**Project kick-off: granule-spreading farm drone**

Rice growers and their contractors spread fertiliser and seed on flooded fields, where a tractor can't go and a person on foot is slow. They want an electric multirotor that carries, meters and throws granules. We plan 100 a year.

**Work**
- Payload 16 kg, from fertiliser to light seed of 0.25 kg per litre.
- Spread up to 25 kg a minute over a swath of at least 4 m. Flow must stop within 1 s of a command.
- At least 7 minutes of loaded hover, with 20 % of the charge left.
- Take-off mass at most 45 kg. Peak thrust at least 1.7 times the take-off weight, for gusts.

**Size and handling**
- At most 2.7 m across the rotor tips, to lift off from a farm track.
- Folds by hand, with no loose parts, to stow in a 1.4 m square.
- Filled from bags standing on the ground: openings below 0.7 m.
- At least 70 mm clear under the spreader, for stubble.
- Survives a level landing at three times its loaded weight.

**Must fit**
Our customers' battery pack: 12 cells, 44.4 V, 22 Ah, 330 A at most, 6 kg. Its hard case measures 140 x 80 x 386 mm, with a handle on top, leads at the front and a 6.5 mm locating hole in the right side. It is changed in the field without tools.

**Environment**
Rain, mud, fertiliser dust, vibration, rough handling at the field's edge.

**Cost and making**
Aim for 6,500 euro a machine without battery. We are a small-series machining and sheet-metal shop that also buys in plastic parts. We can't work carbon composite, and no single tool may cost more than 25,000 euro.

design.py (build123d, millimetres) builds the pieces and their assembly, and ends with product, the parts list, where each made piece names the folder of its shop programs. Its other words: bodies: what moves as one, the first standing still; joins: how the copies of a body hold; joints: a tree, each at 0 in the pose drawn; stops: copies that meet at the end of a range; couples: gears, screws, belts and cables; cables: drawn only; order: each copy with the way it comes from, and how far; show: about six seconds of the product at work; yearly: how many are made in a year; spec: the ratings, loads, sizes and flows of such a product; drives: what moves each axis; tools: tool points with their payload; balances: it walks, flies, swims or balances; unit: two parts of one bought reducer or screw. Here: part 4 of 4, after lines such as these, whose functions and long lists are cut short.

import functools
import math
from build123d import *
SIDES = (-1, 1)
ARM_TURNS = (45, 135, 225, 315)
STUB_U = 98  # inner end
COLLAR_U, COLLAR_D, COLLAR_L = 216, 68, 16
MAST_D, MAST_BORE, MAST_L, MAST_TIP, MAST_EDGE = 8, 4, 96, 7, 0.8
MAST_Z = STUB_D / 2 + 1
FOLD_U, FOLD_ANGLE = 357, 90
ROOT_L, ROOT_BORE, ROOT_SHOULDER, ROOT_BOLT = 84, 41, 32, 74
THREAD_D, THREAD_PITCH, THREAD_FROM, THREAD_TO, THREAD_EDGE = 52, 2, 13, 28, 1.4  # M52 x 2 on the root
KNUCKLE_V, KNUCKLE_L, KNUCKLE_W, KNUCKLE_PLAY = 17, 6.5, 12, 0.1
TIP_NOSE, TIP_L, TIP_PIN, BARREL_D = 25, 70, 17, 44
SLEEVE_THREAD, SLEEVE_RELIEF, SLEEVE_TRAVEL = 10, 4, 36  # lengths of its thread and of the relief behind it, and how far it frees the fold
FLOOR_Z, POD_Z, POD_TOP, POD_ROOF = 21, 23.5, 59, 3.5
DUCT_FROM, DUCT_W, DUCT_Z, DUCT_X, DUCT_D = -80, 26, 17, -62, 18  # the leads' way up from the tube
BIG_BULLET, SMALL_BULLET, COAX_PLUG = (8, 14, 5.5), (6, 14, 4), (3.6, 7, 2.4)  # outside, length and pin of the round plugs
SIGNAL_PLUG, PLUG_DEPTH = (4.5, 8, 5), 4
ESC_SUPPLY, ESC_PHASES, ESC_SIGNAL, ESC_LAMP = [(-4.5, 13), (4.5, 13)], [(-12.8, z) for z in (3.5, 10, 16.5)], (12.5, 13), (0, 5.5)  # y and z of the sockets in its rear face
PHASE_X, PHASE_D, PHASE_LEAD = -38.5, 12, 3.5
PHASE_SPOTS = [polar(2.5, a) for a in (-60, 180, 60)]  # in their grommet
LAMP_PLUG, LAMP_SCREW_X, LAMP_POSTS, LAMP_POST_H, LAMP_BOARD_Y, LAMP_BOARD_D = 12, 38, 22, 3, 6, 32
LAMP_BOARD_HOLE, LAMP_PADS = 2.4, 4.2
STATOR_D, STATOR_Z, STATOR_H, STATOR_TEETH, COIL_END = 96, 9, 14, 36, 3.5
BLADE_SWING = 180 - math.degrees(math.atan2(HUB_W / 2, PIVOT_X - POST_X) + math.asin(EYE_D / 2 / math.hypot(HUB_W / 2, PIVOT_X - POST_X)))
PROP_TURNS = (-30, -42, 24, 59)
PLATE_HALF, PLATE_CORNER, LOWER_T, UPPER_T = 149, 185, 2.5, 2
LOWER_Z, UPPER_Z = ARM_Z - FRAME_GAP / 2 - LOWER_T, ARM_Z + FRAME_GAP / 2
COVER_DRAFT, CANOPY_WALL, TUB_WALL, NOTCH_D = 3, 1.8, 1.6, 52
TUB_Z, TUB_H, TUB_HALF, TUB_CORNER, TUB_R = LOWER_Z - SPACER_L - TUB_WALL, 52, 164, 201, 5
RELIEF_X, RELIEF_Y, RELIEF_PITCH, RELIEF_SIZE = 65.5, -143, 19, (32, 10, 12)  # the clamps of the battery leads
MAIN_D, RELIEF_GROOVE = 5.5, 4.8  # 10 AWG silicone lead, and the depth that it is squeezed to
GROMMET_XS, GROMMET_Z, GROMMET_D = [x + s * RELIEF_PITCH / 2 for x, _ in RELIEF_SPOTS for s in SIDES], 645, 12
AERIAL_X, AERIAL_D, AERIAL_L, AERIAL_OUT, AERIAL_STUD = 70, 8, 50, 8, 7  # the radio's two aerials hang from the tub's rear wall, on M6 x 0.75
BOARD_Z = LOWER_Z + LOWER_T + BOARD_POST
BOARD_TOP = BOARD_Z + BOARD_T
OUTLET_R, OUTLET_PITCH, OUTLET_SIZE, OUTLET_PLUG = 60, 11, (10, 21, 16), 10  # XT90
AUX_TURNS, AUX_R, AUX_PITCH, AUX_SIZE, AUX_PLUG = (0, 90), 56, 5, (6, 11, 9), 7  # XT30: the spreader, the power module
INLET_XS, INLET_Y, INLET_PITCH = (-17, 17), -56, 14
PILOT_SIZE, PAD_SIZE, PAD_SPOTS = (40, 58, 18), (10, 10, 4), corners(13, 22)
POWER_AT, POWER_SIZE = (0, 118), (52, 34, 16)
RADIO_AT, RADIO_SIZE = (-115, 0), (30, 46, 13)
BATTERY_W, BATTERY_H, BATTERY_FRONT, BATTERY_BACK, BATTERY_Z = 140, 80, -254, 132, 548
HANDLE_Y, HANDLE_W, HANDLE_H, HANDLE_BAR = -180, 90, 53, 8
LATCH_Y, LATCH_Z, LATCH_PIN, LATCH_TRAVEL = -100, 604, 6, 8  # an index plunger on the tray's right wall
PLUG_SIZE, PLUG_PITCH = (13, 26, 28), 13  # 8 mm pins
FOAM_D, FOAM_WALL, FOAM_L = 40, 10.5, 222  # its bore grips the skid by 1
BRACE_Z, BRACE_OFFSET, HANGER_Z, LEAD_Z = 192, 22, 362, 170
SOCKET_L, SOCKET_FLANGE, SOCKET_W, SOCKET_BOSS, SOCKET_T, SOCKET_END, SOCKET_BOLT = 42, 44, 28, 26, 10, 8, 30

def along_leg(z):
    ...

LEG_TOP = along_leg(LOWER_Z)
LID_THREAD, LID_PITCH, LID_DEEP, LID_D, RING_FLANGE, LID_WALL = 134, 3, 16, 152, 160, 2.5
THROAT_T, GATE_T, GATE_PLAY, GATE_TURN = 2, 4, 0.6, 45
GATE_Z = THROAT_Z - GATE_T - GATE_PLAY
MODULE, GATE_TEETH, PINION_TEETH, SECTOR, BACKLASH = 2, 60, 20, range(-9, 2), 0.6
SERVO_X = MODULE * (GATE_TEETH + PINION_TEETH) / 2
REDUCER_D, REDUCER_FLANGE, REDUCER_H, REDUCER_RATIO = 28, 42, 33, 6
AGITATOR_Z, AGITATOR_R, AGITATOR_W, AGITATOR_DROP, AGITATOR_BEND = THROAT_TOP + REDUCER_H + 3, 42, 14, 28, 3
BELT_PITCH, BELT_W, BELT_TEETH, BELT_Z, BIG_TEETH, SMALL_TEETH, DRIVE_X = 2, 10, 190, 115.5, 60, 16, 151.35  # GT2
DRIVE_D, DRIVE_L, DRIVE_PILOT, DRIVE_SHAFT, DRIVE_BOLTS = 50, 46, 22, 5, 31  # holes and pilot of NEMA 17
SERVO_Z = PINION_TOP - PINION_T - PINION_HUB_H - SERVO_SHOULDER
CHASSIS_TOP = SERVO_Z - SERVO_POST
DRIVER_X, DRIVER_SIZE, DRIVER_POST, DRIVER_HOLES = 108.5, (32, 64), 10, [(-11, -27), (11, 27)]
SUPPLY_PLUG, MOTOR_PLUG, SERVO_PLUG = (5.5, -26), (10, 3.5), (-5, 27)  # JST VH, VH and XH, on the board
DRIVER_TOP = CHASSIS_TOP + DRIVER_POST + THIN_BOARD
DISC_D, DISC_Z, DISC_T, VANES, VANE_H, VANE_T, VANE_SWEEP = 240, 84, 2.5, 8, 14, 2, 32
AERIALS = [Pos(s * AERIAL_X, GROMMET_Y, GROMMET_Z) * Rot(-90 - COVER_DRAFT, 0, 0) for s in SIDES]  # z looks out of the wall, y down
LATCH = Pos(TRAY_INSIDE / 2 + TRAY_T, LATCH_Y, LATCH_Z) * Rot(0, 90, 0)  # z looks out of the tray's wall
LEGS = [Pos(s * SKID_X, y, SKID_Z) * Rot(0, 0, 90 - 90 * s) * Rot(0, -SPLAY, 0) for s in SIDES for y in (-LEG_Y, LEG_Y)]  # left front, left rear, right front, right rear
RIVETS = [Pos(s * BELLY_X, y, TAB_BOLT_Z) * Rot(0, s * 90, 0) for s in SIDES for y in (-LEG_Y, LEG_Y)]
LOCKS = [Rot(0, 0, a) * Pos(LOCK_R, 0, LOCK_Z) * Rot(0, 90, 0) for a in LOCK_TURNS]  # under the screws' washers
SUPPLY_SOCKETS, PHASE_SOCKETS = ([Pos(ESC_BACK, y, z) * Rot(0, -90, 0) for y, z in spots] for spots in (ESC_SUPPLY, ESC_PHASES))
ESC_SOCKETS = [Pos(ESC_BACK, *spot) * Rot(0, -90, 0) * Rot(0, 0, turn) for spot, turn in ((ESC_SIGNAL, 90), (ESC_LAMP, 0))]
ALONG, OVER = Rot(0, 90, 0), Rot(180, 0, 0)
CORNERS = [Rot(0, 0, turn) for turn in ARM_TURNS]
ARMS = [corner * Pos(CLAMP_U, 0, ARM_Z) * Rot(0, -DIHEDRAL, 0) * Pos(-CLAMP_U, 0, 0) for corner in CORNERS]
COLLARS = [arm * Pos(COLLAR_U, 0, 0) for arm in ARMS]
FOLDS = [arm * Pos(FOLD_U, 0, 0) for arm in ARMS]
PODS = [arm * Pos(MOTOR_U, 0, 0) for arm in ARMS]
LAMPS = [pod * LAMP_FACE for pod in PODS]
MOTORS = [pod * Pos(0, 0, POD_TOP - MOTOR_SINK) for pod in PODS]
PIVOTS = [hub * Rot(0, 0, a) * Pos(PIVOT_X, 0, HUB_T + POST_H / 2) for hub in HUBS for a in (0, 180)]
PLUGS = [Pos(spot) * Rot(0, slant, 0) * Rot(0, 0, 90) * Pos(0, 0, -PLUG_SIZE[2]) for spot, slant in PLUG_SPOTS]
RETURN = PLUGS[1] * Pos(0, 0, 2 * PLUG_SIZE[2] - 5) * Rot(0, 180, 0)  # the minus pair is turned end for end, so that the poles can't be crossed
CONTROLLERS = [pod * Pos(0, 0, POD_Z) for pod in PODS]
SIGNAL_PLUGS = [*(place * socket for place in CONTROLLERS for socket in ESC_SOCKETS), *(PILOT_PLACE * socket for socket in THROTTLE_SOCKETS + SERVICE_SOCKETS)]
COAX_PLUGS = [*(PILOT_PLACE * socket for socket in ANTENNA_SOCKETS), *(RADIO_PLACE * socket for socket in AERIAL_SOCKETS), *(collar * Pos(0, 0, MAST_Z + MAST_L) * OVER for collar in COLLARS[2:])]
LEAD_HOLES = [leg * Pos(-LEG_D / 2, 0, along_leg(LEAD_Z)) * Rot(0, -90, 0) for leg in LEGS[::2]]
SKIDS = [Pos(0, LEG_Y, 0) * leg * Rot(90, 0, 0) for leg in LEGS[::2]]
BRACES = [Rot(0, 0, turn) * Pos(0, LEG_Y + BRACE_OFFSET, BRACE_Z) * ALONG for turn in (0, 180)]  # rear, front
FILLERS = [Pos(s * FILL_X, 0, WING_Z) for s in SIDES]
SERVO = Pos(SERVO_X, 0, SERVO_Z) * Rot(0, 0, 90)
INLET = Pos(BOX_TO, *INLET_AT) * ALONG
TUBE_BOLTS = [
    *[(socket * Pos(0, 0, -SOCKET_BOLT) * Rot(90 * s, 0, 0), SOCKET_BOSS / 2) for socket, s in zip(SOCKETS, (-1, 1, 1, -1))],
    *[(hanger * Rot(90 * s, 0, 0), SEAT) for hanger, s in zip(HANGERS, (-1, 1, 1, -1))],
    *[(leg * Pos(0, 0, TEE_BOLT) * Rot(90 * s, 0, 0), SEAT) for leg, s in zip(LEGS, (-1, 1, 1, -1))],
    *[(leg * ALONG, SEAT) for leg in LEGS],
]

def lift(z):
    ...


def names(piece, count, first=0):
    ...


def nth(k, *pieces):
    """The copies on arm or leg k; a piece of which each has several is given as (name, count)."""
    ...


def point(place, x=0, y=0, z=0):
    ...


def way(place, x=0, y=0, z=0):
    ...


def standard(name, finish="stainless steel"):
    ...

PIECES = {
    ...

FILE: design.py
    **{piece: standard(name) for name, pieces in {
        "CLINCH M4": ["Clinch nut"], "STUD M4x12": ["Latch stud"],
        "ISO2338 4x6": ["Pod pin", "Tube pin"],
        "ISO4762 M3x6": ["Board screw", "Disc motor screw", "Spreader board screw"], "ISO4762 M3x8": ["Servo screw", "Pinion screw"],
        "ISO4762 M4x10": ["Controller screw", "Pod screw", "Motor screw", "Socket screw", "Agitator screw"], "ISO4762 M4x12": ["Stub screw"], "ISO4762 M4x16": ["Strap screw"],
        "ISO4762 M4x25": ["Tray screw", "Hub screw"], "ISO4762 M4x70": ["Clamp bolt"],
        "ISO7040 M6": ["Pivot nut"],
        "ISO7380 M4x8": ["Pillar screw", "Canopy screw", "Foot screw", "Disc screw", "Clamp screw"],
        "ISO4026 M3x4": ["Motor pulley screw"], "ISO4026 M4x6": ["Spindle pulley screw", "Disc hub screw"], "ISO4026 M4x8": ["Collar screw"],
        "ISO7089 M3": ["Pinion washer"],
        "TAPPING 2.2x6.5": ["Lamp board screw"], "TAPPING 2.9x9.5": ["Lamp screw", "Drive plate screw", "Hatch screw"], "TAPPING 2.9x13": ["Reducer screw", "Lead clamp screw"],
    }.items() for piece in pieces},
    **{piece: standard(name, "black stainless steel") for name, pieces in {
        "ISO4762 M4x35": ["Tube bolt"], "ISO4762 M4x60": ["Brace bolt"], "ISO7380 M6x16": ["Lock screw"], "ISO4017 M6x25": ["Hanger screw"], "ISO4762 M5x60": ["Root bolt"], "ISO4026 M8x8": ["Collar plug"],
        "ISO10511 M4": ["Tube nut", "Brace nut", "Latch nut"], "ISO7040 M5": ["Root nut"], "ISO4032 M8": ["Mast nut"], "ISO7089 M4": ["Brace washer"], "ISO7089 M6": ["Lock washer"],
    }.items() for piece in pieces},
    "Lock insert": standard("INSERT M6x8", "brass"),
}

FOUR = range(4)
SPIN = (1, -1, 1, -1)  # seen from above, counter-clockwise is 1
BLADES = [[f"{'Ccw' if SPIN[k] > 0 else 'Cw'} blade-{k // 2 * 2 + j + 1}" for j in (0, 1)] for k in FOUR]
LENSES = ["White lens-1", "Green lens-1", "Green lens-2", "White lens-2"]
LEG_NAMES = ["Front leg-1", "Rear leg-1", "Front leg-2", "Rear leg-2"]
ARM, SLEEVE, ROTOR = ([f"{name} {k + 1}" for k in FOUR] for name in ("arm", "sleeve", "rotor"))
UNLOCKED = 360 * SLEEVE_TRAVEL / THREAD_PITCH
LID_OFF = 360 * (LID_DEEP + 4) / LID_PITCH
IN_LINE = {ROTOR[k]: (ARM_TURNS[k] - PROP_TURNS[k]) % 180 for k in FOUR}  # each propeller along its arm, for folding

BODIES = {
    "frame": ["Lower plate-1"],
    **{ARM[k]: [LENSES[k], *nth(k, "Fold tip", "Tube pin", "Arm tube", "Pod base", "Pod pin", "Duct grommet", ("Pod strap", 2), ("Strap screw", 4), "Foot plate", ("Foot screw", 2),
                                "Motor controller", ("Controller screw", 4), ("Controller plug", 2), ("Phase plug", 3), ("Signal plug", 2),
                                "Pod shell", "Phase grommet", ("Pod screw", 4), "Lamp holder", "Lamp screw", "Lamp board", ("Lamp board screw", 2),
                                "Motor base", ("Motor screw", 4), ("Motor bearing outer ring", 2), "Bearing spacer", "Stator core", "Stator winding")] for k in FOUR},
    **{SLEEVE[k]: nth(k, "Lock sleeve", "Sleeve ring") for k in FOUR},
    **{ROTOR[k]: nth(k, "Motor bell", "Magnet ring", "Motor shaft", ("Motor bearing inner ring", 2), "Shaft spacer", "Wave washer", "Shaft circlip", "Prop hub", "Prop plate",
                     ("Hub screw", 4), ("Pivot bolt", 2), ("Blade washer", 4), ("Pivot washer", 2), ("Pivot nut", 2)) for k in FOUR},
    **{f"blade {2 * k + j + 1}": [BLADES[k][j]] for k in FOUR for j in (0, 1)},
    **{f"lid {k + 1}": nth(k, "Filler lid", "Lid gasket") for k in (0, 1)},
    "latch": ["Latch pin-1"],
    "gate": ["Gate-1"],
    "gate pinion": ["Gate pinion-1", "Servo output-1", "Pinion washer-1", "Pinion screw-1"],
    "disc": ["Spindle-1", *names("Spindle bearing inner ring", 2), "Spindle pulley-1", "Spindle pulley screw-1", "Reducer sun-1", "Spindle seal-1",
             "Disc hub-1", "Disc hub screw-1", "Disc-1", *names("Disc screw", 4)],
    "disc motor": ["Disc motor rotor-1", "Motor pulley-1", "Motor pulley screw-1"],
    "agitator": ["Reducer carrier-1", *names("Clutch washer", 2), *names("Clutch spring", 2), "Agitator washer-1", "Agitator screw-1"],
    "clutch": ["Agitator-1"],
}


def joint(name, kind, on, place, **more):
    """A joint about the z axis of a place; it moves the body of its name."""
    return {"name": name, "type": kind, "on": on, "moves": name, "at": point(place), "axis": way(place, z=1), **more}


JOINTS = [
    *[joint(ARM[k], "hinge", "frame", FOLDS[k] * Pos(0, KNUCKLE_V, 0), range=[0, FOLD_ANGLE], after={SLEEVE[k]: UNLOCKED, **IN_LINE}, holds_by=nth(k, "Fold pin", "Fold tip")) for k in FOUR],
    *[joint(SLEEVE[k], "screw", ARM[k], FOLDS[k] * ALONG, pitch=THREAD_PITCH, range=[0, UNLOCKED], comes_out=True, holds_by=nth(k, "Sleeve ring", "Fold tip")) for k in FOUR],
    *[joint(ROTOR[k], "hinge", ARM[k], MOTORS[k]) for k in FOUR],
    *[joint(f"blade {n + 1}", "hinge", ROTOR[n // 2], PIVOTS[n], range=[-round(BLADE_SWING, 1), round(BLADE_SWING, 1)], holds_by=[f"Blade washer-{2 * n + 2}", BLADES[n // 2][n % 2]]) for n in range(8)],
    *[joint(f"lid {k + 1}", "screw", "frame", FILLERS[k], pitch=LID_PITCH, range=[0, LID_OFF], comes_out=True) for k in (0, 1)],
    joint("latch", "slide", "frame", LATCH, range=[0, LATCH_TRAVEL], holds_by=["Latch pin-1", "Latch body-1"]),
    joint("gate", "hinge", "frame", lift(GATE_Z), range=[0, GATE_TURN]),
    joint("gate pinion", "hinge", "frame", SERVO),
    joint("disc", "hinge", "frame", lift(DISC_Z)),
    joint("disc motor", "hinge", "frame", Pos(DRIVE_X, 0, CHASSIS_TOP)),
    joint("agitator", "hinge", "frame", lift(AGITATOR_Z)),
    joint("clutch", "hinge", "agitator", lift(AGITATOR_Z), holds_by=["Clutch washer-2", "Agitator-1"]),
]

# Every screw that goes into metal is put in with medium threadlocker; only their threads are listed
JOINS = [
    *[[nut, "Lower plate-1", "press"] for nut in names("Clinch nut", 20)],
    *[[pad, other, "glue"] for pad in names("Damping pad", 4) for other in ("Power board-1", "Flight controller-1")],  # self-adhesive
    ["Power module-1", "Lower plate-1", "glue"], ["Radio receiver-1", "Lower plate-1", "glue"],  # stuck on with foam tape, which is not drawn
    *[[socket, "Power board-1", "solder"] for socket in names("Motor socket", 4) + names("Auxiliary socket", 2)],
    *[[grommet, "Tub-1", "snap"] for grommet in names("Grommet", 4)],
    *[[*nth(k, "Leg grommet", "Front leg"), "snap"] for k in (0, 1)],
    *[[*nth(k, *pair), "snap"] for k in FOUR for pair in (("Duct grommet", "Pod base"), ("Phase grommet", "Pod shell"))],
    ["Battery strap-1", "Battery-1", "tie"], ["Battery strap-1", "Battery tray-1", "tie"],  # an open strap, pulled tight through its buckle on top of the battery
    ["Battery cushion-1", "Tub-1", "glue"], *[[stud, "Battery tray-1", "press"] for stud in names("Latch stud", 2)],
    *[[plug, f"Motor controller-{k + 1}", "press"] for k in FOUR for plug in nth(k, ("Controller plug", 2), ("Phase plug", 3), ("Signal plug", 2))],
    *[[plug, "Flight controller-1", "press"] for plug in names("Signal plug", 7, 8) + names("Coax plug", 2)],
    *[[plug, "Radio receiver-1", "press"] for plug in names("Coax plug", 2, 2)],
    *[[bolt, f"Prop hub-{k + 1}", "press"] for k in FOUR for bolt in nth(k, ("Pivot bolt", 2))],
    *[[*nth(k, a, b), how] for k in FOUR for a, b, how in (
        ("Fold root", "Stub tube", "glue"), ("Fold pin", "Fold root", "press"), ("Arm tube", "Fold tip", "glue"), ("Tube pin", "Fold tip", "press"),
        ("Pod pin", "Pod base", "press"), ("Stator core", "Motor base", "glue"), ("Magnet ring", "Motor bell", "glue"), ("Motor shaft", "Motor bell", "press"))],
    *[[ring, f"Motor base-{k + 1}", "press"] for k in FOUR for ring in nth(k, ("Motor bearing outer ring", 2))],
    *[[LENSES[k], f"Lamp holder-{k + 1}", "glue"] for k in FOUR],
    *[[f"Skid sleeve-{n + 1}", f"Skid-{n // 2 + 1}", "press"] for n in FOUR],  # the foam is stretched over the tube
    *[[f"Tube plug-{n + 1}", ("Skid-1", "Skid-2", "Brace-1", "Brace-2")[n // 2], "press"] for n in range(8)],
    *[[piece, "Hopper-1", "weld"] for piece in names("Leg liner", 4) + names("Filler ring", 2)],  # by hot gas, with HDPE rod
    *[[nut, "Hopper-1", "crimp"] for nut in names("Rivet nut", 4)],  # setting spreads four legs, 22 across, behind the wall; these are not drawn
    *[[*nth(k, "Lid gasket", "Filler lid"), "glue"] for k in (0, 1)], ["Neck gasket-1", "Throat plate-1", "glue"],  # the gaskets are cut from self-adhesive sheet
    ["Servo gasket-1", "Servo case-1", "glue"], ["Hatch gasket-1", "Drive hatch-1", "glue"],
    *[[insert, "Spreader housing-1", "press"] for insert in names("Lock insert", 3)],  # knurled, and melted in with a hot iron
    *[[piece, "Spreader housing-1", "press"] for piece in [*names("Spindle bearing outer ring", 2), "Shaft seal-1"]],
    *[[ring, "Spindle-1", "press"] for ring in [*names("Spindle bearing inner ring", 2), "Spindle seal-1"]],
    *[[*nth(k, "Mast liner", "Mast"), "press"] for k in (0, 1)], *[[f"Coax plug-{k + 5}", f"Antenna-{k + 1}", "press"] for k in (0, 1)],
]


def put(copies, side=None, travel=30, **more):
    """One step of the assembly: the copies come from that side."""
    return {"put": [copies] if isinstance(copies, str) else copies, **({"from": side, "travel": travel} if side else {}), **more}


def group(name, steps, side, travel):
    """Steps that are done on the bench, and the step that brings the result."""
    return [{"group": name, "steps": steps}, put("@" + name, side, travel)]


ABOVE, BELOW = [0, 0, 1], [0, 0, -1]


def arm_steps(k):
    up, down, out, back = way(ARMS[k], z=1), way(ARMS[k], z=-1), way(ARMS[k], x=1), way(ARMS[k], x=-1)
    bearing = lambda j: [f"Motor bearing {ring} ring-{2 * k + j}" for ring in ("outer", "inner")]
    step = lambda piece, side=None, travel=30: put(nth(k, piece), side, travel)
    bell = [step("Motor bell"), step("Motor shaft", up, 50), step("Magnet ring", down)]
    motor = [step("Motor base"), put(bearing(2), down, 40), step("Bearing spacer", down), step("Shaft spacer", down), put(bearing(1), down), put(nth(k, "Stator core", "Stator winding"), up),
             step("Wave washer", up), *group(f"bell {k + 1}", bell, up, 50), step("Shaft circlip", down)]
    shell = [step("Pod shell"), step("Phase grommet", up), *group(f"motor {k + 1}", motor, up, 30), step(("Motor screw", 4), down, 50)]
    pod = [step("Pod base"), step("Pod pin", up), step("Duct grommet", up), step("Motor controller", up), step(("Controller screw", 4), up),
           put(nth(k, ("Controller plug", 2), ("Phase plug", 3), ("Signal plug", 2)), back, 10), *group(f"shell {k + 1}", shell, up, 40), step(("Pod screw", 4), down)]
    sleeve = [step("Lock sleeve"), step("Sleeve ring", back, 70)]
    front = way(LAMPS[k], z=1)
    lamp = [step("Lamp holder"), step("Lamp board", front), step(("Lamp board screw", 2), front), put(LENSES[k], front)]
    steps = [step("Fold root"), step("Fold tip", out), step("Fold pin", up, 50), step("Stub tube", back, 60), step("Root bolt", up, 70), step("Root nut", down),
             step("Arm collar", back, 140), step("Collar screw", down), step("Arm tube", out, 60), step("Tube pin", up), *group(f"lock {k + 1}", sleeve, out, 480),
             *group(f"pod {k + 1}", pod, up, 40), step(("Pod strap", 2), down), step(("Strap screw", 4), down), step("Foot plate", down), step(("Foot screw", 2), down),
             *group(f"lamp {k + 1}", lamp, out, 40), step("Lamp screw", down)]
    return group(f"arm unit {k + 1}", steps, out, 90)


def prop_steps(k):
    up, washers = way(ARMS[k], z=1), nth(k, ("Blade washer", 4))
    hub = [put(nth(k, "Prop hub")), put(nth(k, ("Pivot bolt", 2)), way(ARMS[k], z=-1))]
    stack = washers[::2], BLADES[k], washers[1::2], nth(k, "Prop plate"), nth(k, ("Hub screw", 4)), nth(k, ("Pivot washer", 2)), nth(k, ("Pivot nut", 2))
    return [*group(f"hub {k + 1}", hub, up, 30), *(put(copies, up) for copies in stack)]


def mast_steps(k):
    up, down = way(ARMS[k + 2], z=1), way(ARMS[k + 2], z=-1)
    return [*group(f"mast {k + 1}", [put(nth(k, "Mast")), put(nth(k, "Mast liner"), down)], up, 20), put(nth(k, "Mast nut"), up, 105)]


def bolt_steps(first):
    """The next four of the bolts through tubes, each with its nut."""
    return [put(f"{piece}-{n + 1}", way(TUBE_BOLTS[n][0], z=s), travel) for n in range(first, first + 4) for piece, s, travel in (("Tube bolt", 1, 40), ("Tube nut", -1, 12))]


DRIVE_STEPS = [
    put("Drive plate-1"), put(["Disc motor-1", "Disc motor rotor-1"], ABOVE), put(names("Disc motor screw", 4), BELOW), put("Motor pulley-1", BELOW), put("Motor pulley screw-1", [1, 0, 0], 10),
    put(names("Servo post", 4), ABOVE), put(names("Servo screw", 4), BELOW), put(["Servo case-1", "Servo output-1"], ABOVE, 40), put(names("Servo screw", 4, 4), ABOVE),
    put(names("Spreader board post", 2), ABOVE), put(names("Spreader board screw", 2), BELOW), put("Spreader board-1", ABOVE), put(names("Spreader board screw", 2, 2), ABOVE),
    put("Servo gasket-1", ABOVE),
]
SPREADER_STEPS = [
    put("Spreader housing-1"), *[put(f"Lock insert-{k + 1}", way(LOCKS[k], z=1)) for k in range(3)], put("Spreader socket-1", [1, 0, 0]),
    {"put": ["Socket nut-1"], "path": [[-8, 0, 0], [0, 0, -70]]},
    put(["Spindle bearing outer ring-2", "Spindle bearing inner ring-2"], BELOW, 60), put("Spindle-1", BELOW, 80),
    put(["Spindle bearing outer ring-1", "Spindle bearing inner ring-1"], BELOW, 60), put("Bore circlip-1", BELOW, 60), put("Shaft seal-1", ABOVE, 40),
    put("Spindle pulley-1", BELOW, 50), {"put": ["Spindle pulley screw-1"], "path": [[22, 0, 0], [0, 0, -60]]},
    *group("drive", DRIVE_STEPS, BELOW, 80), put(names("Drive plate screw", 4), BELOW),
    put("Belt-1", in_place="wound"),  # the endless belt is slipped over both pulleys, and the motor is drawn back in its slots
    *group("hatch", [put("Drive hatch-1"), put("Hatch gasket-1", ABOVE)], BELOW, 30), put(names("Hatch screw", 5), BELOW), put("Spindle seal-1", BELOW),
    put("Disc hub-1", BELOW), put("Disc hub screw-1", [1, 0, 0], 10), put("Disc-1", BELOW), put(names("Disc screw", 4), BELOW),
    {"put": ["Gate pinion-1"], "path": [[0, 0, 4.5], [-SERVO_X / 2, 0, 0], [0, 0, 40]]}, put("Pinion washer-1", ABOVE), put("Pinion screw-1", ABOVE, 40),
    put("Gate-1", ABOVE, 40), put("Throat plate-1", ABOVE, 40), put("Neck gasket-1", ABOVE, 40),
    put(["Reducer case-1", "Reducer sun-1", "Reducer carrier-1"], ABOVE), put(names("Reducer screw", 3), ABOVE, 40),
    put("Clutch washer-1", ABOVE), put("Agitator-1", ABOVE, 40), *[put(piece, ABOVE) for piece in ("Clutch washer-2", *names("Clutch spring", 2), "Agitator washer-1", "Agitator screw-1")],
]
HOPPER_STEPS = [
    put("Hopper-1"), *[put(f"Leg liner-{k + 1}", way(LEGS[k], z=1), 160) for k in FOUR], put(names("Filler ring", 2), ABOVE),
    *[put(nth(k, piece), way(RIVETS[k], z=1)) for k in FOUR for piece in ("Rivet nut", "Hanger packing", "Hopper hanger", "Hanger washer", "Hanger screw")],
]
TOP_STEPS = [
    put("Upper plate-1"), put(names("Pillar", 4), ABOVE), put(names("Pillar screw", 4), BELOW),
    put(names("Tall clamp", 4, 4) + names("Short clamp", 4, 4), BELOW), put(names("Clamp screw", 8, 8), ABOVE),
]
TUB_STEPS = [
    put("Tub-1"), put(names("Grommet", 4), way(Rot(90 + COVER_DRAFT, 0, 0), z=1), 10), put(names("Radio aerial", 2), way(AERIALS[0], z=1), 10), put(names("Aerial nut", 2), way(AERIALS[0], z=-1), 10),
    put(names("Tub spacer", 4), ABOVE), put("Battery cushion-1", BELOW),
]
TRAY_STEPS = [put("Battery tray-1"), put(names("Latch stud", 2), [-1, 0, 0], 15), put(["Latch body-1", "Latch pin-1"], [1, 0, 0], 15), put(names("Latch nut", 2), [1, 0, 0])]
# Leads have no steps here. An arm's loom is made on the bench, and drawn through it with its small plugs first
ORDER = [
    put("Lower plate-1"), put(names("Clinch nut", 16), BELOW), put(names("Clinch nut", 4, 16), ABOVE),
    put(names("Tall clamp", 4) + names("Short clamp", 4), ABOVE), put(names("Clamp screw", 8), BELOW),
    put(names("Leg socket", 4), BELOW), put(names("Socket screw", 16), ABOVE), put(names("Board post", 4), ABOVE), put(names("Board screw", 4), BELOW),
    *group("board", [put("Power board-1"), put(names("Motor socket", 4) + names("Auxiliary socket", 2), ABOVE)], ABOVE, 30),
    put(names("Lead clamp", 2), BELOW), put(names("Lead clamp screw", 2), ABOVE),
    put(names("Board screw", 4, 4), ABOVE), put(names("Damping pad", 4), ABOVE), put(["Flight controller-1", "Power module-1", "Radio receiver-1"], ABOVE),
    *[put(f"Signal plug-{n + 1}", way(SIGNAL_PLUGS[n], z=1), 6) for n in range(12, 15)], put(names("Coax plug", 2, 2), [1, 0, 0], 6),
    *group("top", TOP_STEPS, ABOVE, 30), put(names("Clamp bolt", 16), ABOVE, 75),  # they are tightened once the arms are in
    *[step for k in FOUR for step in arm_steps(k)], put(names("Stub screw", 4), ABOVE),
    *[put(nth(k, "Collar plug"), way(ARMS[k], z=1)) for k in (0, 1)],
    *[step for k in (0, 1) for step in mast_steps(k)],
    put(names("Motor plug", 4) + names("Auxiliary plug", 2) + names("Signal plug", 4, 8) + names("Coax plug", 2), ABOVE),
    *group("tub", TUB_STEPS, BELOW, 90), *group("tray", TRAY_STEPS, BELOW, 30), put(names("Tray screw", 4), BELOW),
    put("Canopy-1", ABOVE, 170), put(names("Sealing washer", 4), ABOVE), put(names("Canopy screw", 4), ABOVE),
    *[step for k in (0, 1) for step in group(f"antenna {k + 1}", [put(nth(k, "Antenna")), put(f"Coax plug-{k + 5}", way(ARMS[k + 2], z=-1), 20)], way(ARMS[k + 2], z=1), 20)],
    *group("hopper", HOPPER_STEPS, BELOW, 80),
    *[put(LEG_NAMES[k], way(LEGS[k], z=-1), 360) for k in FOUR], *bolt_steps(0), *bolt_steps(4),
    *group("spreader", SPREADER_STEPS, BELOW, 50), *[put(nth(k, piece), way(LOCKS[k], z=1), 80) for k in range(3) for piece in ("Lock washer", "Lock screw")],
    put("Left cross clamp-1", way(LEGS[1], z=-1), 200), put("Right cross clamp-1", way(LEGS[3], z=-1), 200),
    put("Left cross clamp-2", way(LEGS[2], z=-1), 200), put("Right cross clamp-2", way(LEGS[0], z=-1), 200), put(names("Brace", 2), [1, 0, 0], 600),
    put(names("Brace washer", 2), [0, -1, 0]), put(names("Brace bolt", 2), [0, -1, 0], 62), put(names("Brace washer", 2, 4), [0, 1, 0], 15), put(names("Brace nut", 2), [0, 1, 0], 15),
    put(names("Brace washer", 2, 2), [0, 1, 0]), put(names("Brace bolt", 2, 2), [0, 1, 0], 62), put(names("Brace washer", 2, 6), [0, -1, 0], 15), put(names("Brace nut", 2, 2), [0, -1, 0], 15),
    *[put(nth(k, "Leg grommet"), way(LEAD_HOLES[k], z=1), 10) for k in (0, 1)], put("Spreader plug-1", [1, 0, 0], 10),  # the front clamps have to pass the lead's hole first
    *[put(nth(k, "Skid tee"), way(LEGS[k], z=-1), 40) for k in FOUR], put(names("Skid", 2), [0, -1, 0], 440), *bolt_steps(8), *bolt_steps(12),
    *[put(f"Skid sleeve-{n + 1}", way(SKIDS[n // 2], z=(1, -1)[n % 2]), FOAM_L + 10) for n in FOUR],
    *[put(f"Tube plug-{n + 1}", way([*SKIDS, *BRACES][n // 2], z=(1, -1)[n % 2]), 15) for n in range(8)],
    *[step for k in (0, 1) for step in group(f"lid unit {k + 1}", [put(nth(k, "Filler lid")), put(nth(k, "Lid gasket"), BELOW)], ABOVE, 25)],
    put("Battery-1", [0, -1, 0], 400, aside={"Latch pin-1": [LATCH_TRAVEL, 0, 0]}), put("Battery strap-1", in_place="tied"), put(["Supply plug-1", "Return socket-1"], [0, -1, 0]),
    put("Return plug-1", way(RETURN, z=1), 10), put("Battery plug-1", way(PLUGS[0], z=-1), 10),
    *[step for k in FOUR for step in prop_steps(k)],
]

WORLD = Location()
RED, SHEATH, GREY = "#c8452c rubber", "black rubber", "#77797a rubber"
POWER_D, SIGNAL_D, COAX_D = 4.8, 3, 1.8  # 12 AWG silicone under a glass braid, which guards it in the fold; screened signal lead; RG178
SLACK_STEP, SLACK_RISE = 43, 12  # folding an arm draws 27 of lead out of its tube; the waves hold 36
PAST_BOLT = 8  # the arm leads pass this far to each side of the root's bolt


def via(body, place, spot, heading):
    return [body, point(place, *spot), way(place, *heading)]


def cable(d, finish, *through):
    return {"d": d, "finish": finish, "through": list(through)}


def arm_cables(k):
    arm, pod, corner, body, x, z, down = ARMS[k], PODS[k], CORNERS[k], ARM[k], (1, 0, 0), (0, 0, 1), (0, 0, -1)
    plug, pilot = BOARD_TOP + OUTLET_SIZE[2] + OUTLET_PLUG, BOARD_TOP + PAD_SIZE[2] + PILOT_SIZE[2]
    into = lambda socket, length: via(body, CONTROLLERS[k] * socket, (0, 0, length), down)

    def through_arm(side, v, w, y):
        """From the stub, past the bolt, through the knuckle at v and w, through the waves that give slack for the fold, and up into the pod at y."""
        return [*[via("frame", arm, (u, side * PAST_BOLT, 2 * w + 1.5 * v), x) for u in (COLLAR_U + 20, FOLD_U - ROOT_BOLT)], via("frame", arm, (FOLD_U - 20, v, w), x),
                *[via(body, arm, (u, v, w), x) for u in (FOLD_U + 12, FOLD_U + TIP_PIN + 5)],
                *[via(body, arm, (FOLD_U + TIP_L - 10 + n * SLACK_STEP, v, w + SLACK_RISE * (-1) ** n), x) for n in range(6)],
                via(body, pod, (DUCT_X - 16, y, 0), x), via(body, pod, (DUCT_X, y, 16), z), via(body, pod, (DUCT_X, y, 20.5), z)]

    def phase(u, v, socket):
        """From the winding, and round the pod's tail, so that the shell lifts far enough to unplug it."""
        _, y, height = socket.position + (0, 0, POD_Z)
        return [via(body, MOTORS[k], (PHASE_X + u, v, STATOR_Z - COIL_END), down), via(body, pod, (PHASE_X + u, v, POD_TOP - POD_ROOF - 1), down),
                via(body, pod, (PHASE_X + u - 11.5, 1.5 * v, 43), (-1, 0, 0)), via(body, pod, (-73, 11 + v, height / 4 + 33), (-1, 0, 0)),
                via(body, pod, (-85, v / 2 - 1, height / 2 + 20), (0, -1, (height - 43) / 40)), via(body, pod, (-72, y, height), x), into(socket, SMALL_BULLET[1])]

    return [
        *[cable(POWER_D, finish, via("frame", corner, (OUTLET_R, s * OUTLET_PITCH / 2, plug), z), via("frame", corner, (OUTLET_R + 15, s * OUTLET_PITCH / 2, plug + 15), x),
                via("frame", arm, (STUB_U + 25, s * PAST_BOLT, 8), (1, 0, -0.2)), *through_arm(s, 0, s * POWER_D / 2, (s - 1) * POWER_D / 2), into(socket, BIG_BULLET[1]))
          for s, finish, socket in zip(SIDES, (SHEATH, RED), SUPPLY_SOCKETS)],
        cable(SIGNAL_D, GREY, via("frame", SIGNAL_PLUGS[8 + k], (0, 0, SIGNAL_PLUG[2]), z), via("frame", corner, (30, -6, pilot + 19), x), via("frame", arm, (STUB_U, -11, 14), (1, 0, -0.1)),
              *through_arm(1.5, 3.5, 0, 4.5), via(body, pod, (DUCT_X + 16, ESC_SIGNAL[0], POD_Z + ESC_SIGNAL[1]), x), into(ESC_SOCKETS[0], SIGNAL_PLUG[2])),
        *[cable(PHASE_LEAD, SHEATH, *phase(*spot, socket)) for spot, socket in zip(PHASE_SPOTS, PHASE_SOCKETS)],
        *[cable(1.3, finish, via(body, CONTROLLERS[k] * ESC_SOCKETS[1], (0, y, SIGNAL_PLUG[2]), z), via(body, pod, (DUCT_X + 13, y, POD_Z + ESC_LAMP[1]), (-1, 0, 0)),
                via(body, pod, (DUCT_X + 5.5, y, 21.5), down), via(body, pod, (DUCT_X + 5.5, y, 12), down), via(body, pod, (DUCT_X + 15, y, 2), x), via(body, pod, (25, y, 0), x),
                *[via(body, LAMPS[k], (math.copysign(LAMP_PADS / 2, y), 0, height), z) for height in (-4, LAMP_POST_H)]) for y, finish in ((-0.7, RED), (0.7, SHEATH))],
        *[cable(COAX_D, SHEATH, via("frame", COLLARS[k], (0, 0, MAST_Z + MAST_L - COAX_PLUG[1]), down), via("frame", COLLARS[k], (0, 0, 22), down), via("frame", COLLARS[k], (-11, 0, 11), (-1, 0, 0)),
                via("frame", arm, (STUB_U, 11, 14), (-1, 0, 0.1)), via("frame", corner, (28, 7, pilot + 19), (-1, 0, 0)), via("frame", COAX_PLUGS[k % 2], (0, 0, COAX_PLUG[1]), down))][:k >= 2],
    ]


def frame_cable(d, finish, *stations):
    """Stations are (spot, heading) in the aircraft's frame, or ready-made by via()."""
    return cable(d, finish, *[station if isinstance(station, list) else via("frame", WORLD, *station) for station in stations])


def battery_cables():
    fore, cables = (0, -1, 0), []
    inlets = [x + s * INLET_PITCH / 2 for x in INLET_XS for s in SIDES]
    swings = [(-58, -250, 636), (-44, -250, 636), (30, -258, 640), (46, -258, 640)]
    loops = [(60, 476, 70, 58), (28, 494, 30, 25), (66, 508, 40, 36), (84, 496, 47, 47)]  # lowest point (x, z), where it rises, and where it enters the battery
    for n in FOUR:
        plug, pole = PLUGS[n // 2], (0, (1, -1)[n % 2] * PLUG_PITCH / 2)
        low_x, low_z, rise_x, end_x = loops[n]
        cables += [
            frame_cable(MAIN_D, (RED, SHEATH)[n // 2], ((inlets[n], INLET_Y, BOARD_Z), (0, 0, -1)), ((inlets[n], INLET_Y - 18, BOARD_Z - 18), fore), ((inlets[n] * 1.2, -92, BOARD_Z - 18), (inlets[n], -80, 0)),
                        ((GROMMET_XS[n], RELIEF_Y + RELIEF_SIZE[1] / 2 + 1, GROMMET_Z), fore), ((GROMMET_XS[n], HANDLE_Y - 8, GROMMET_Z - 1), fore), (swings[n], (0, -1, -0.2)),
                        via("frame", plug, (*pole, 2 * PLUG_SIZE[2] - 5), (0, 0, -1))),
            frame_cable(MAIN_D, SHEATH, via("frame", plug, (*pole, 0), (0, 0, -1)), ((low_x, -318, low_z), (1, 0, 0) if n < 2 else (-1, -0.6, 0)),
                        ((rise_x, -300, 535), (-0.1, 0.3, 1)), ((end_x, BATTERY_FRONT - 12, BATTERY_Z + 16), (0, 1, 0)), ((end_x, BATTERY_FRONT, BATTERY_Z + 16), (0, 1, 0))),
        ]
    return cables


def body_cables():
    up, down = (0, 0, 1), (0, 0, -1)
    aux, pilot, floor = BOARD_TOP + AUX_SIZE[2] + AUX_PLUG, BOARD_TOP + PAD_SIZE[2] + PILOT_SIZE[2] / 2, LOWER_Z + LOWER_T
    leg, exit_s = LEGS[2], along_leg(LEAD_Z)
    socket = lambda spot, above=0: (DRIVER_X + spot[0], spot[1], DRIVER_TOP + above)
    service = [via("frame", plug, (0, 0, SIGNAL_PLUG[2]), down) for plug in SIGNAL_PLUGS[12:]]
    return [
        frame_cable(SIGNAL_D, RED, ((0, AUX_R, aux), up), ((0, AUX_R + 24, aux + 16), (0, 1, 0)), ((0, POWER_AT[1] - 10, floor + POWER_SIZE[2]), down)),
        frame_cable(SIGNAL_D, GREY, ((-18, POWER_AT[1] - POWER_SIZE[1] / 2, floor + 10), (0, -1, 0)), ((-16, 70, pilot), (0, -1, 0)), service[0]),
        frame_cable(SIGNAL_D, GREY, ((RADIO_AT[0] + RADIO_SIZE[0] / 2, 0, floor + 8), (1, 0, 0)), ((-66, 0, pilot), (1, 0, 0)), service[1]),
        *[frame_cable(COAX_D, SHEATH, via("frame", aerial, (0, 0, -AERIAL_STUD), down), ((s * (AERIAL_X - 8), 122, TUB_Z + 7), (-0.4 * s, -1, 0)), ((20 * s - 5, 48 - 10 * s, TUB_Z + 7), (-0.3 - 0.3 * s, -1, 0)),
                      ((-25, 15 - 12 * s, LOWER_Z), (-0.6, -0.6, 0.5)), ((-48, -12 * s, floor + 5), (-1, 0, 0)), via("frame", plug, (0, 0, COAX_PLUG[1]), down))
          for s, aerial, plug in zip(SIDES, AERIALS, COAX_PLUGS[2:4])],
        frame_cable(2, GREY, ((AUX_R, 4, aux), up), ((48, 4, aux + 8), (-1, 0, 0)), ((37, 2, aux + 2), (-0.6, 0, -1)), service[2]),
        frame_cable(5, GREY, ((AUX_R, -1, aux), up), ((AUX_R + 18, -8, aux + 19), (1, -0.6, 0)), ((106, -44, 688), (0.6, -0.8, -0.3)), via("frame", leg, (0, 0, LEG_TOP + 6), down),
                    via("frame", leg, (1.5, 0, LEG_TOP - SOCKET_END), (0.15, 0, -1)), *[via("frame", leg, (5.2, 0, s), down) for s in (LEG_TOP - SOCKET_BOLT, along_leg(HANGER_Z), exit_s + 16)],
                    via("frame", leg, (-10.8, 0, exit_s), (-1, 0, 0)), via("frame", INLET, (0, 0, 30), down)),
        frame_cable(4, GREY, via("frame", INLET, (0, 0, -7), down), ((140, -28, 158), (-1, 0, 0)), (socket(SUPPLY_PLUG), down)),
        frame_cable(3, SHEATH, ((DRIVE_X - DRIVE_D / 2, 0, 172), (-1, 0, 0)), ((DRIVE_X - DRIVE_D / 2 - 10, 1, 162), down), (socket(MOTOR_PLUG), down)),
        frame_cable(1.3, RED, ((SERVO_X, 10.1, SERVO_Z - 15), (0, 1, 0)), ((SERVO_X, 20, SERVO_Z - 14), (0, 1, 0.2)), ((SERVO_X + 11, 28, SERVO_Z), (1, 0, 0.5)), (socket(SERVO_PLUG), down)),
    ]

# Supply
#   44.4 V from the battery, 120 A in hover and 330 A for seconds: an anti-spark plug and two 10 AWG leads for each pole. Either plug is the isolator, and with one out nothing runs.
#     The battery's own protection guards this path; a fuse in it would drop the aircraft.
#   44.4 V from the power board: 30 A (80 A peak) to each motor controller by XT90, 12 AWG in the arm and bullet plugs; 3.7 A (5.2 A peak) through a 10 A fuse to the spreader,
#     by XT30, the lead in the right front leg and a 12 A M12 plug; 0.7 A through a 2 A fuse to the power module.
#   5 V, 5 A from the power module: flight controller, and through it the receiver and both antennas. 12 V, 0.1 A from each motor controller: its lamp.
#   6 V, 3 A from the spreader board: the gate servo. The disc motor has its own driver and takes 44.4 V, 3.2 A (4.7 A peak) from that board
#     through a 5 A fuse of its own, so that the gate still shuts when the disc has failed.
#   Each rotor: three phase leads from its controller, which senses the windings; throttle and telemetry by the signal lead from the flight controller.
#   The radio's motor cut stops all four controllers and the disc, and shuts the gate. The receiver has a coaxial lead to each aerial.
#   The spreader's four-core lead forks at the top: supply to its XT30 plug, gate and disc signals to the flight controller. Leads of several cores are drawn as one
CABLES = [*[lead for k in FOUR for lead in arm_cables(k)], *battery_cables(), *body_cables()]


def flying(turns, disc):
    return {**{ROTOR[k]: SPIN[k] * 360 * turns for k in FOUR}, "disc": 360 * disc}


product = {
    "name": "Granule-spreading agricultural quadcopter",
    "yearly": 100,
    "pieces": PIECES,
    "bodies": BODIES,
    "joins": JOINS,
    "joints": JOINTS,
    "stops": [
        *[{"joint": ARM[k], "at": angle, "between": nth(k, "Fold tip", "Fold root")} for k in FOUR for angle in (0, FOLD_ANGLE)],
        *[{"joint": f"blade {n + 1}", "at": s * round(BLADE_SWING, 1), "between": [BLADES[n // 2][n % 2], f"Prop hub-{n // 2 + 1}"]} for n in range(8) for s in SIDES],
    ],
    "couples": [
        {"follows": "gate pinion", "drive": "gate", "ratio": -GATE_TEETH / PINION_TEETH, "between": ["Gate pinion-1", "Gate-1"]},
        {"follows": "disc motor", "drive": "disc", "between": ["Motor pulley-1", "Spindle pulley-1"], "belt": "Belt-1"},
        {"follows": "agitator", "drive": "disc", "ratio": 1 / REDUCER_RATIO, "between": ["Reducer carrier-1", "Reducer sun-1"], "unit": True},
    ],
    "drives": [
        *[{"joint": ROTOR[k], "by": nth(k, "Stator core", "Magnet ring"), "rated": 4, "peak": 8, "speed": 3800 * 6} for k in FOUR],
        {"joint": "gate", "by": ["Servo case-1", "Servo output-1"], "rated": 2, "peak": 5.4, "speed": 120},
        {"joint": "disc", "by": ["Disc motor-1", "Disc motor rotor-1"], "rated": 0.8, "peak": 1.2, "speed": 1300 * 6},  # the open gate's 30 kg a minute at 700 rpm take 0.53, agitator and seals 0.22
    ],
    "tools": [{"on": "Hopper-1", "at": [0, 0, HANGER_Z], "payload_kg": 16}],  # the load is weighed in: it fills the hopper with light seed, and a quarter of it with fertiliser
    "balances": True,
    "cables": CABLES,
    "order": ORDER,
    "show": [
        {"move": flying(2, 0), "seconds": 1},
        {"move": {**flying(5, 2), "gate": GATE_TURN}, "seconds": 1, "steady": True},
        {"move": flying(11, 6), "seconds": 2, "steady": True},
        {"move": {**{rotor: turn + IN_LINE[rotor] for rotor, turn in flying(13, 7).items() if rotor in IN_LINE}, "disc": 360 * 7, "gate": 0}, "seconds": 1},
        {"move": {sleeve: UNLOCKED for sleeve in SLEEVE}, "seconds": 0.7},
        {"move": {arm: FOLD_ANGLE for arm in ARM}, "seconds": 1.3},
    ],
    "spec": {
        "grams": 24000,  # an estimate: 40 kg at take-off, less 16 kg of granules
        "volts": 44.4,
        "watts": 5300,  # in hover, loaded
        "loads": [{"on": f"Prop hub-{k + 1}", "newtons": 200, "way": ABOVE} for k in FOUR],
    },
}
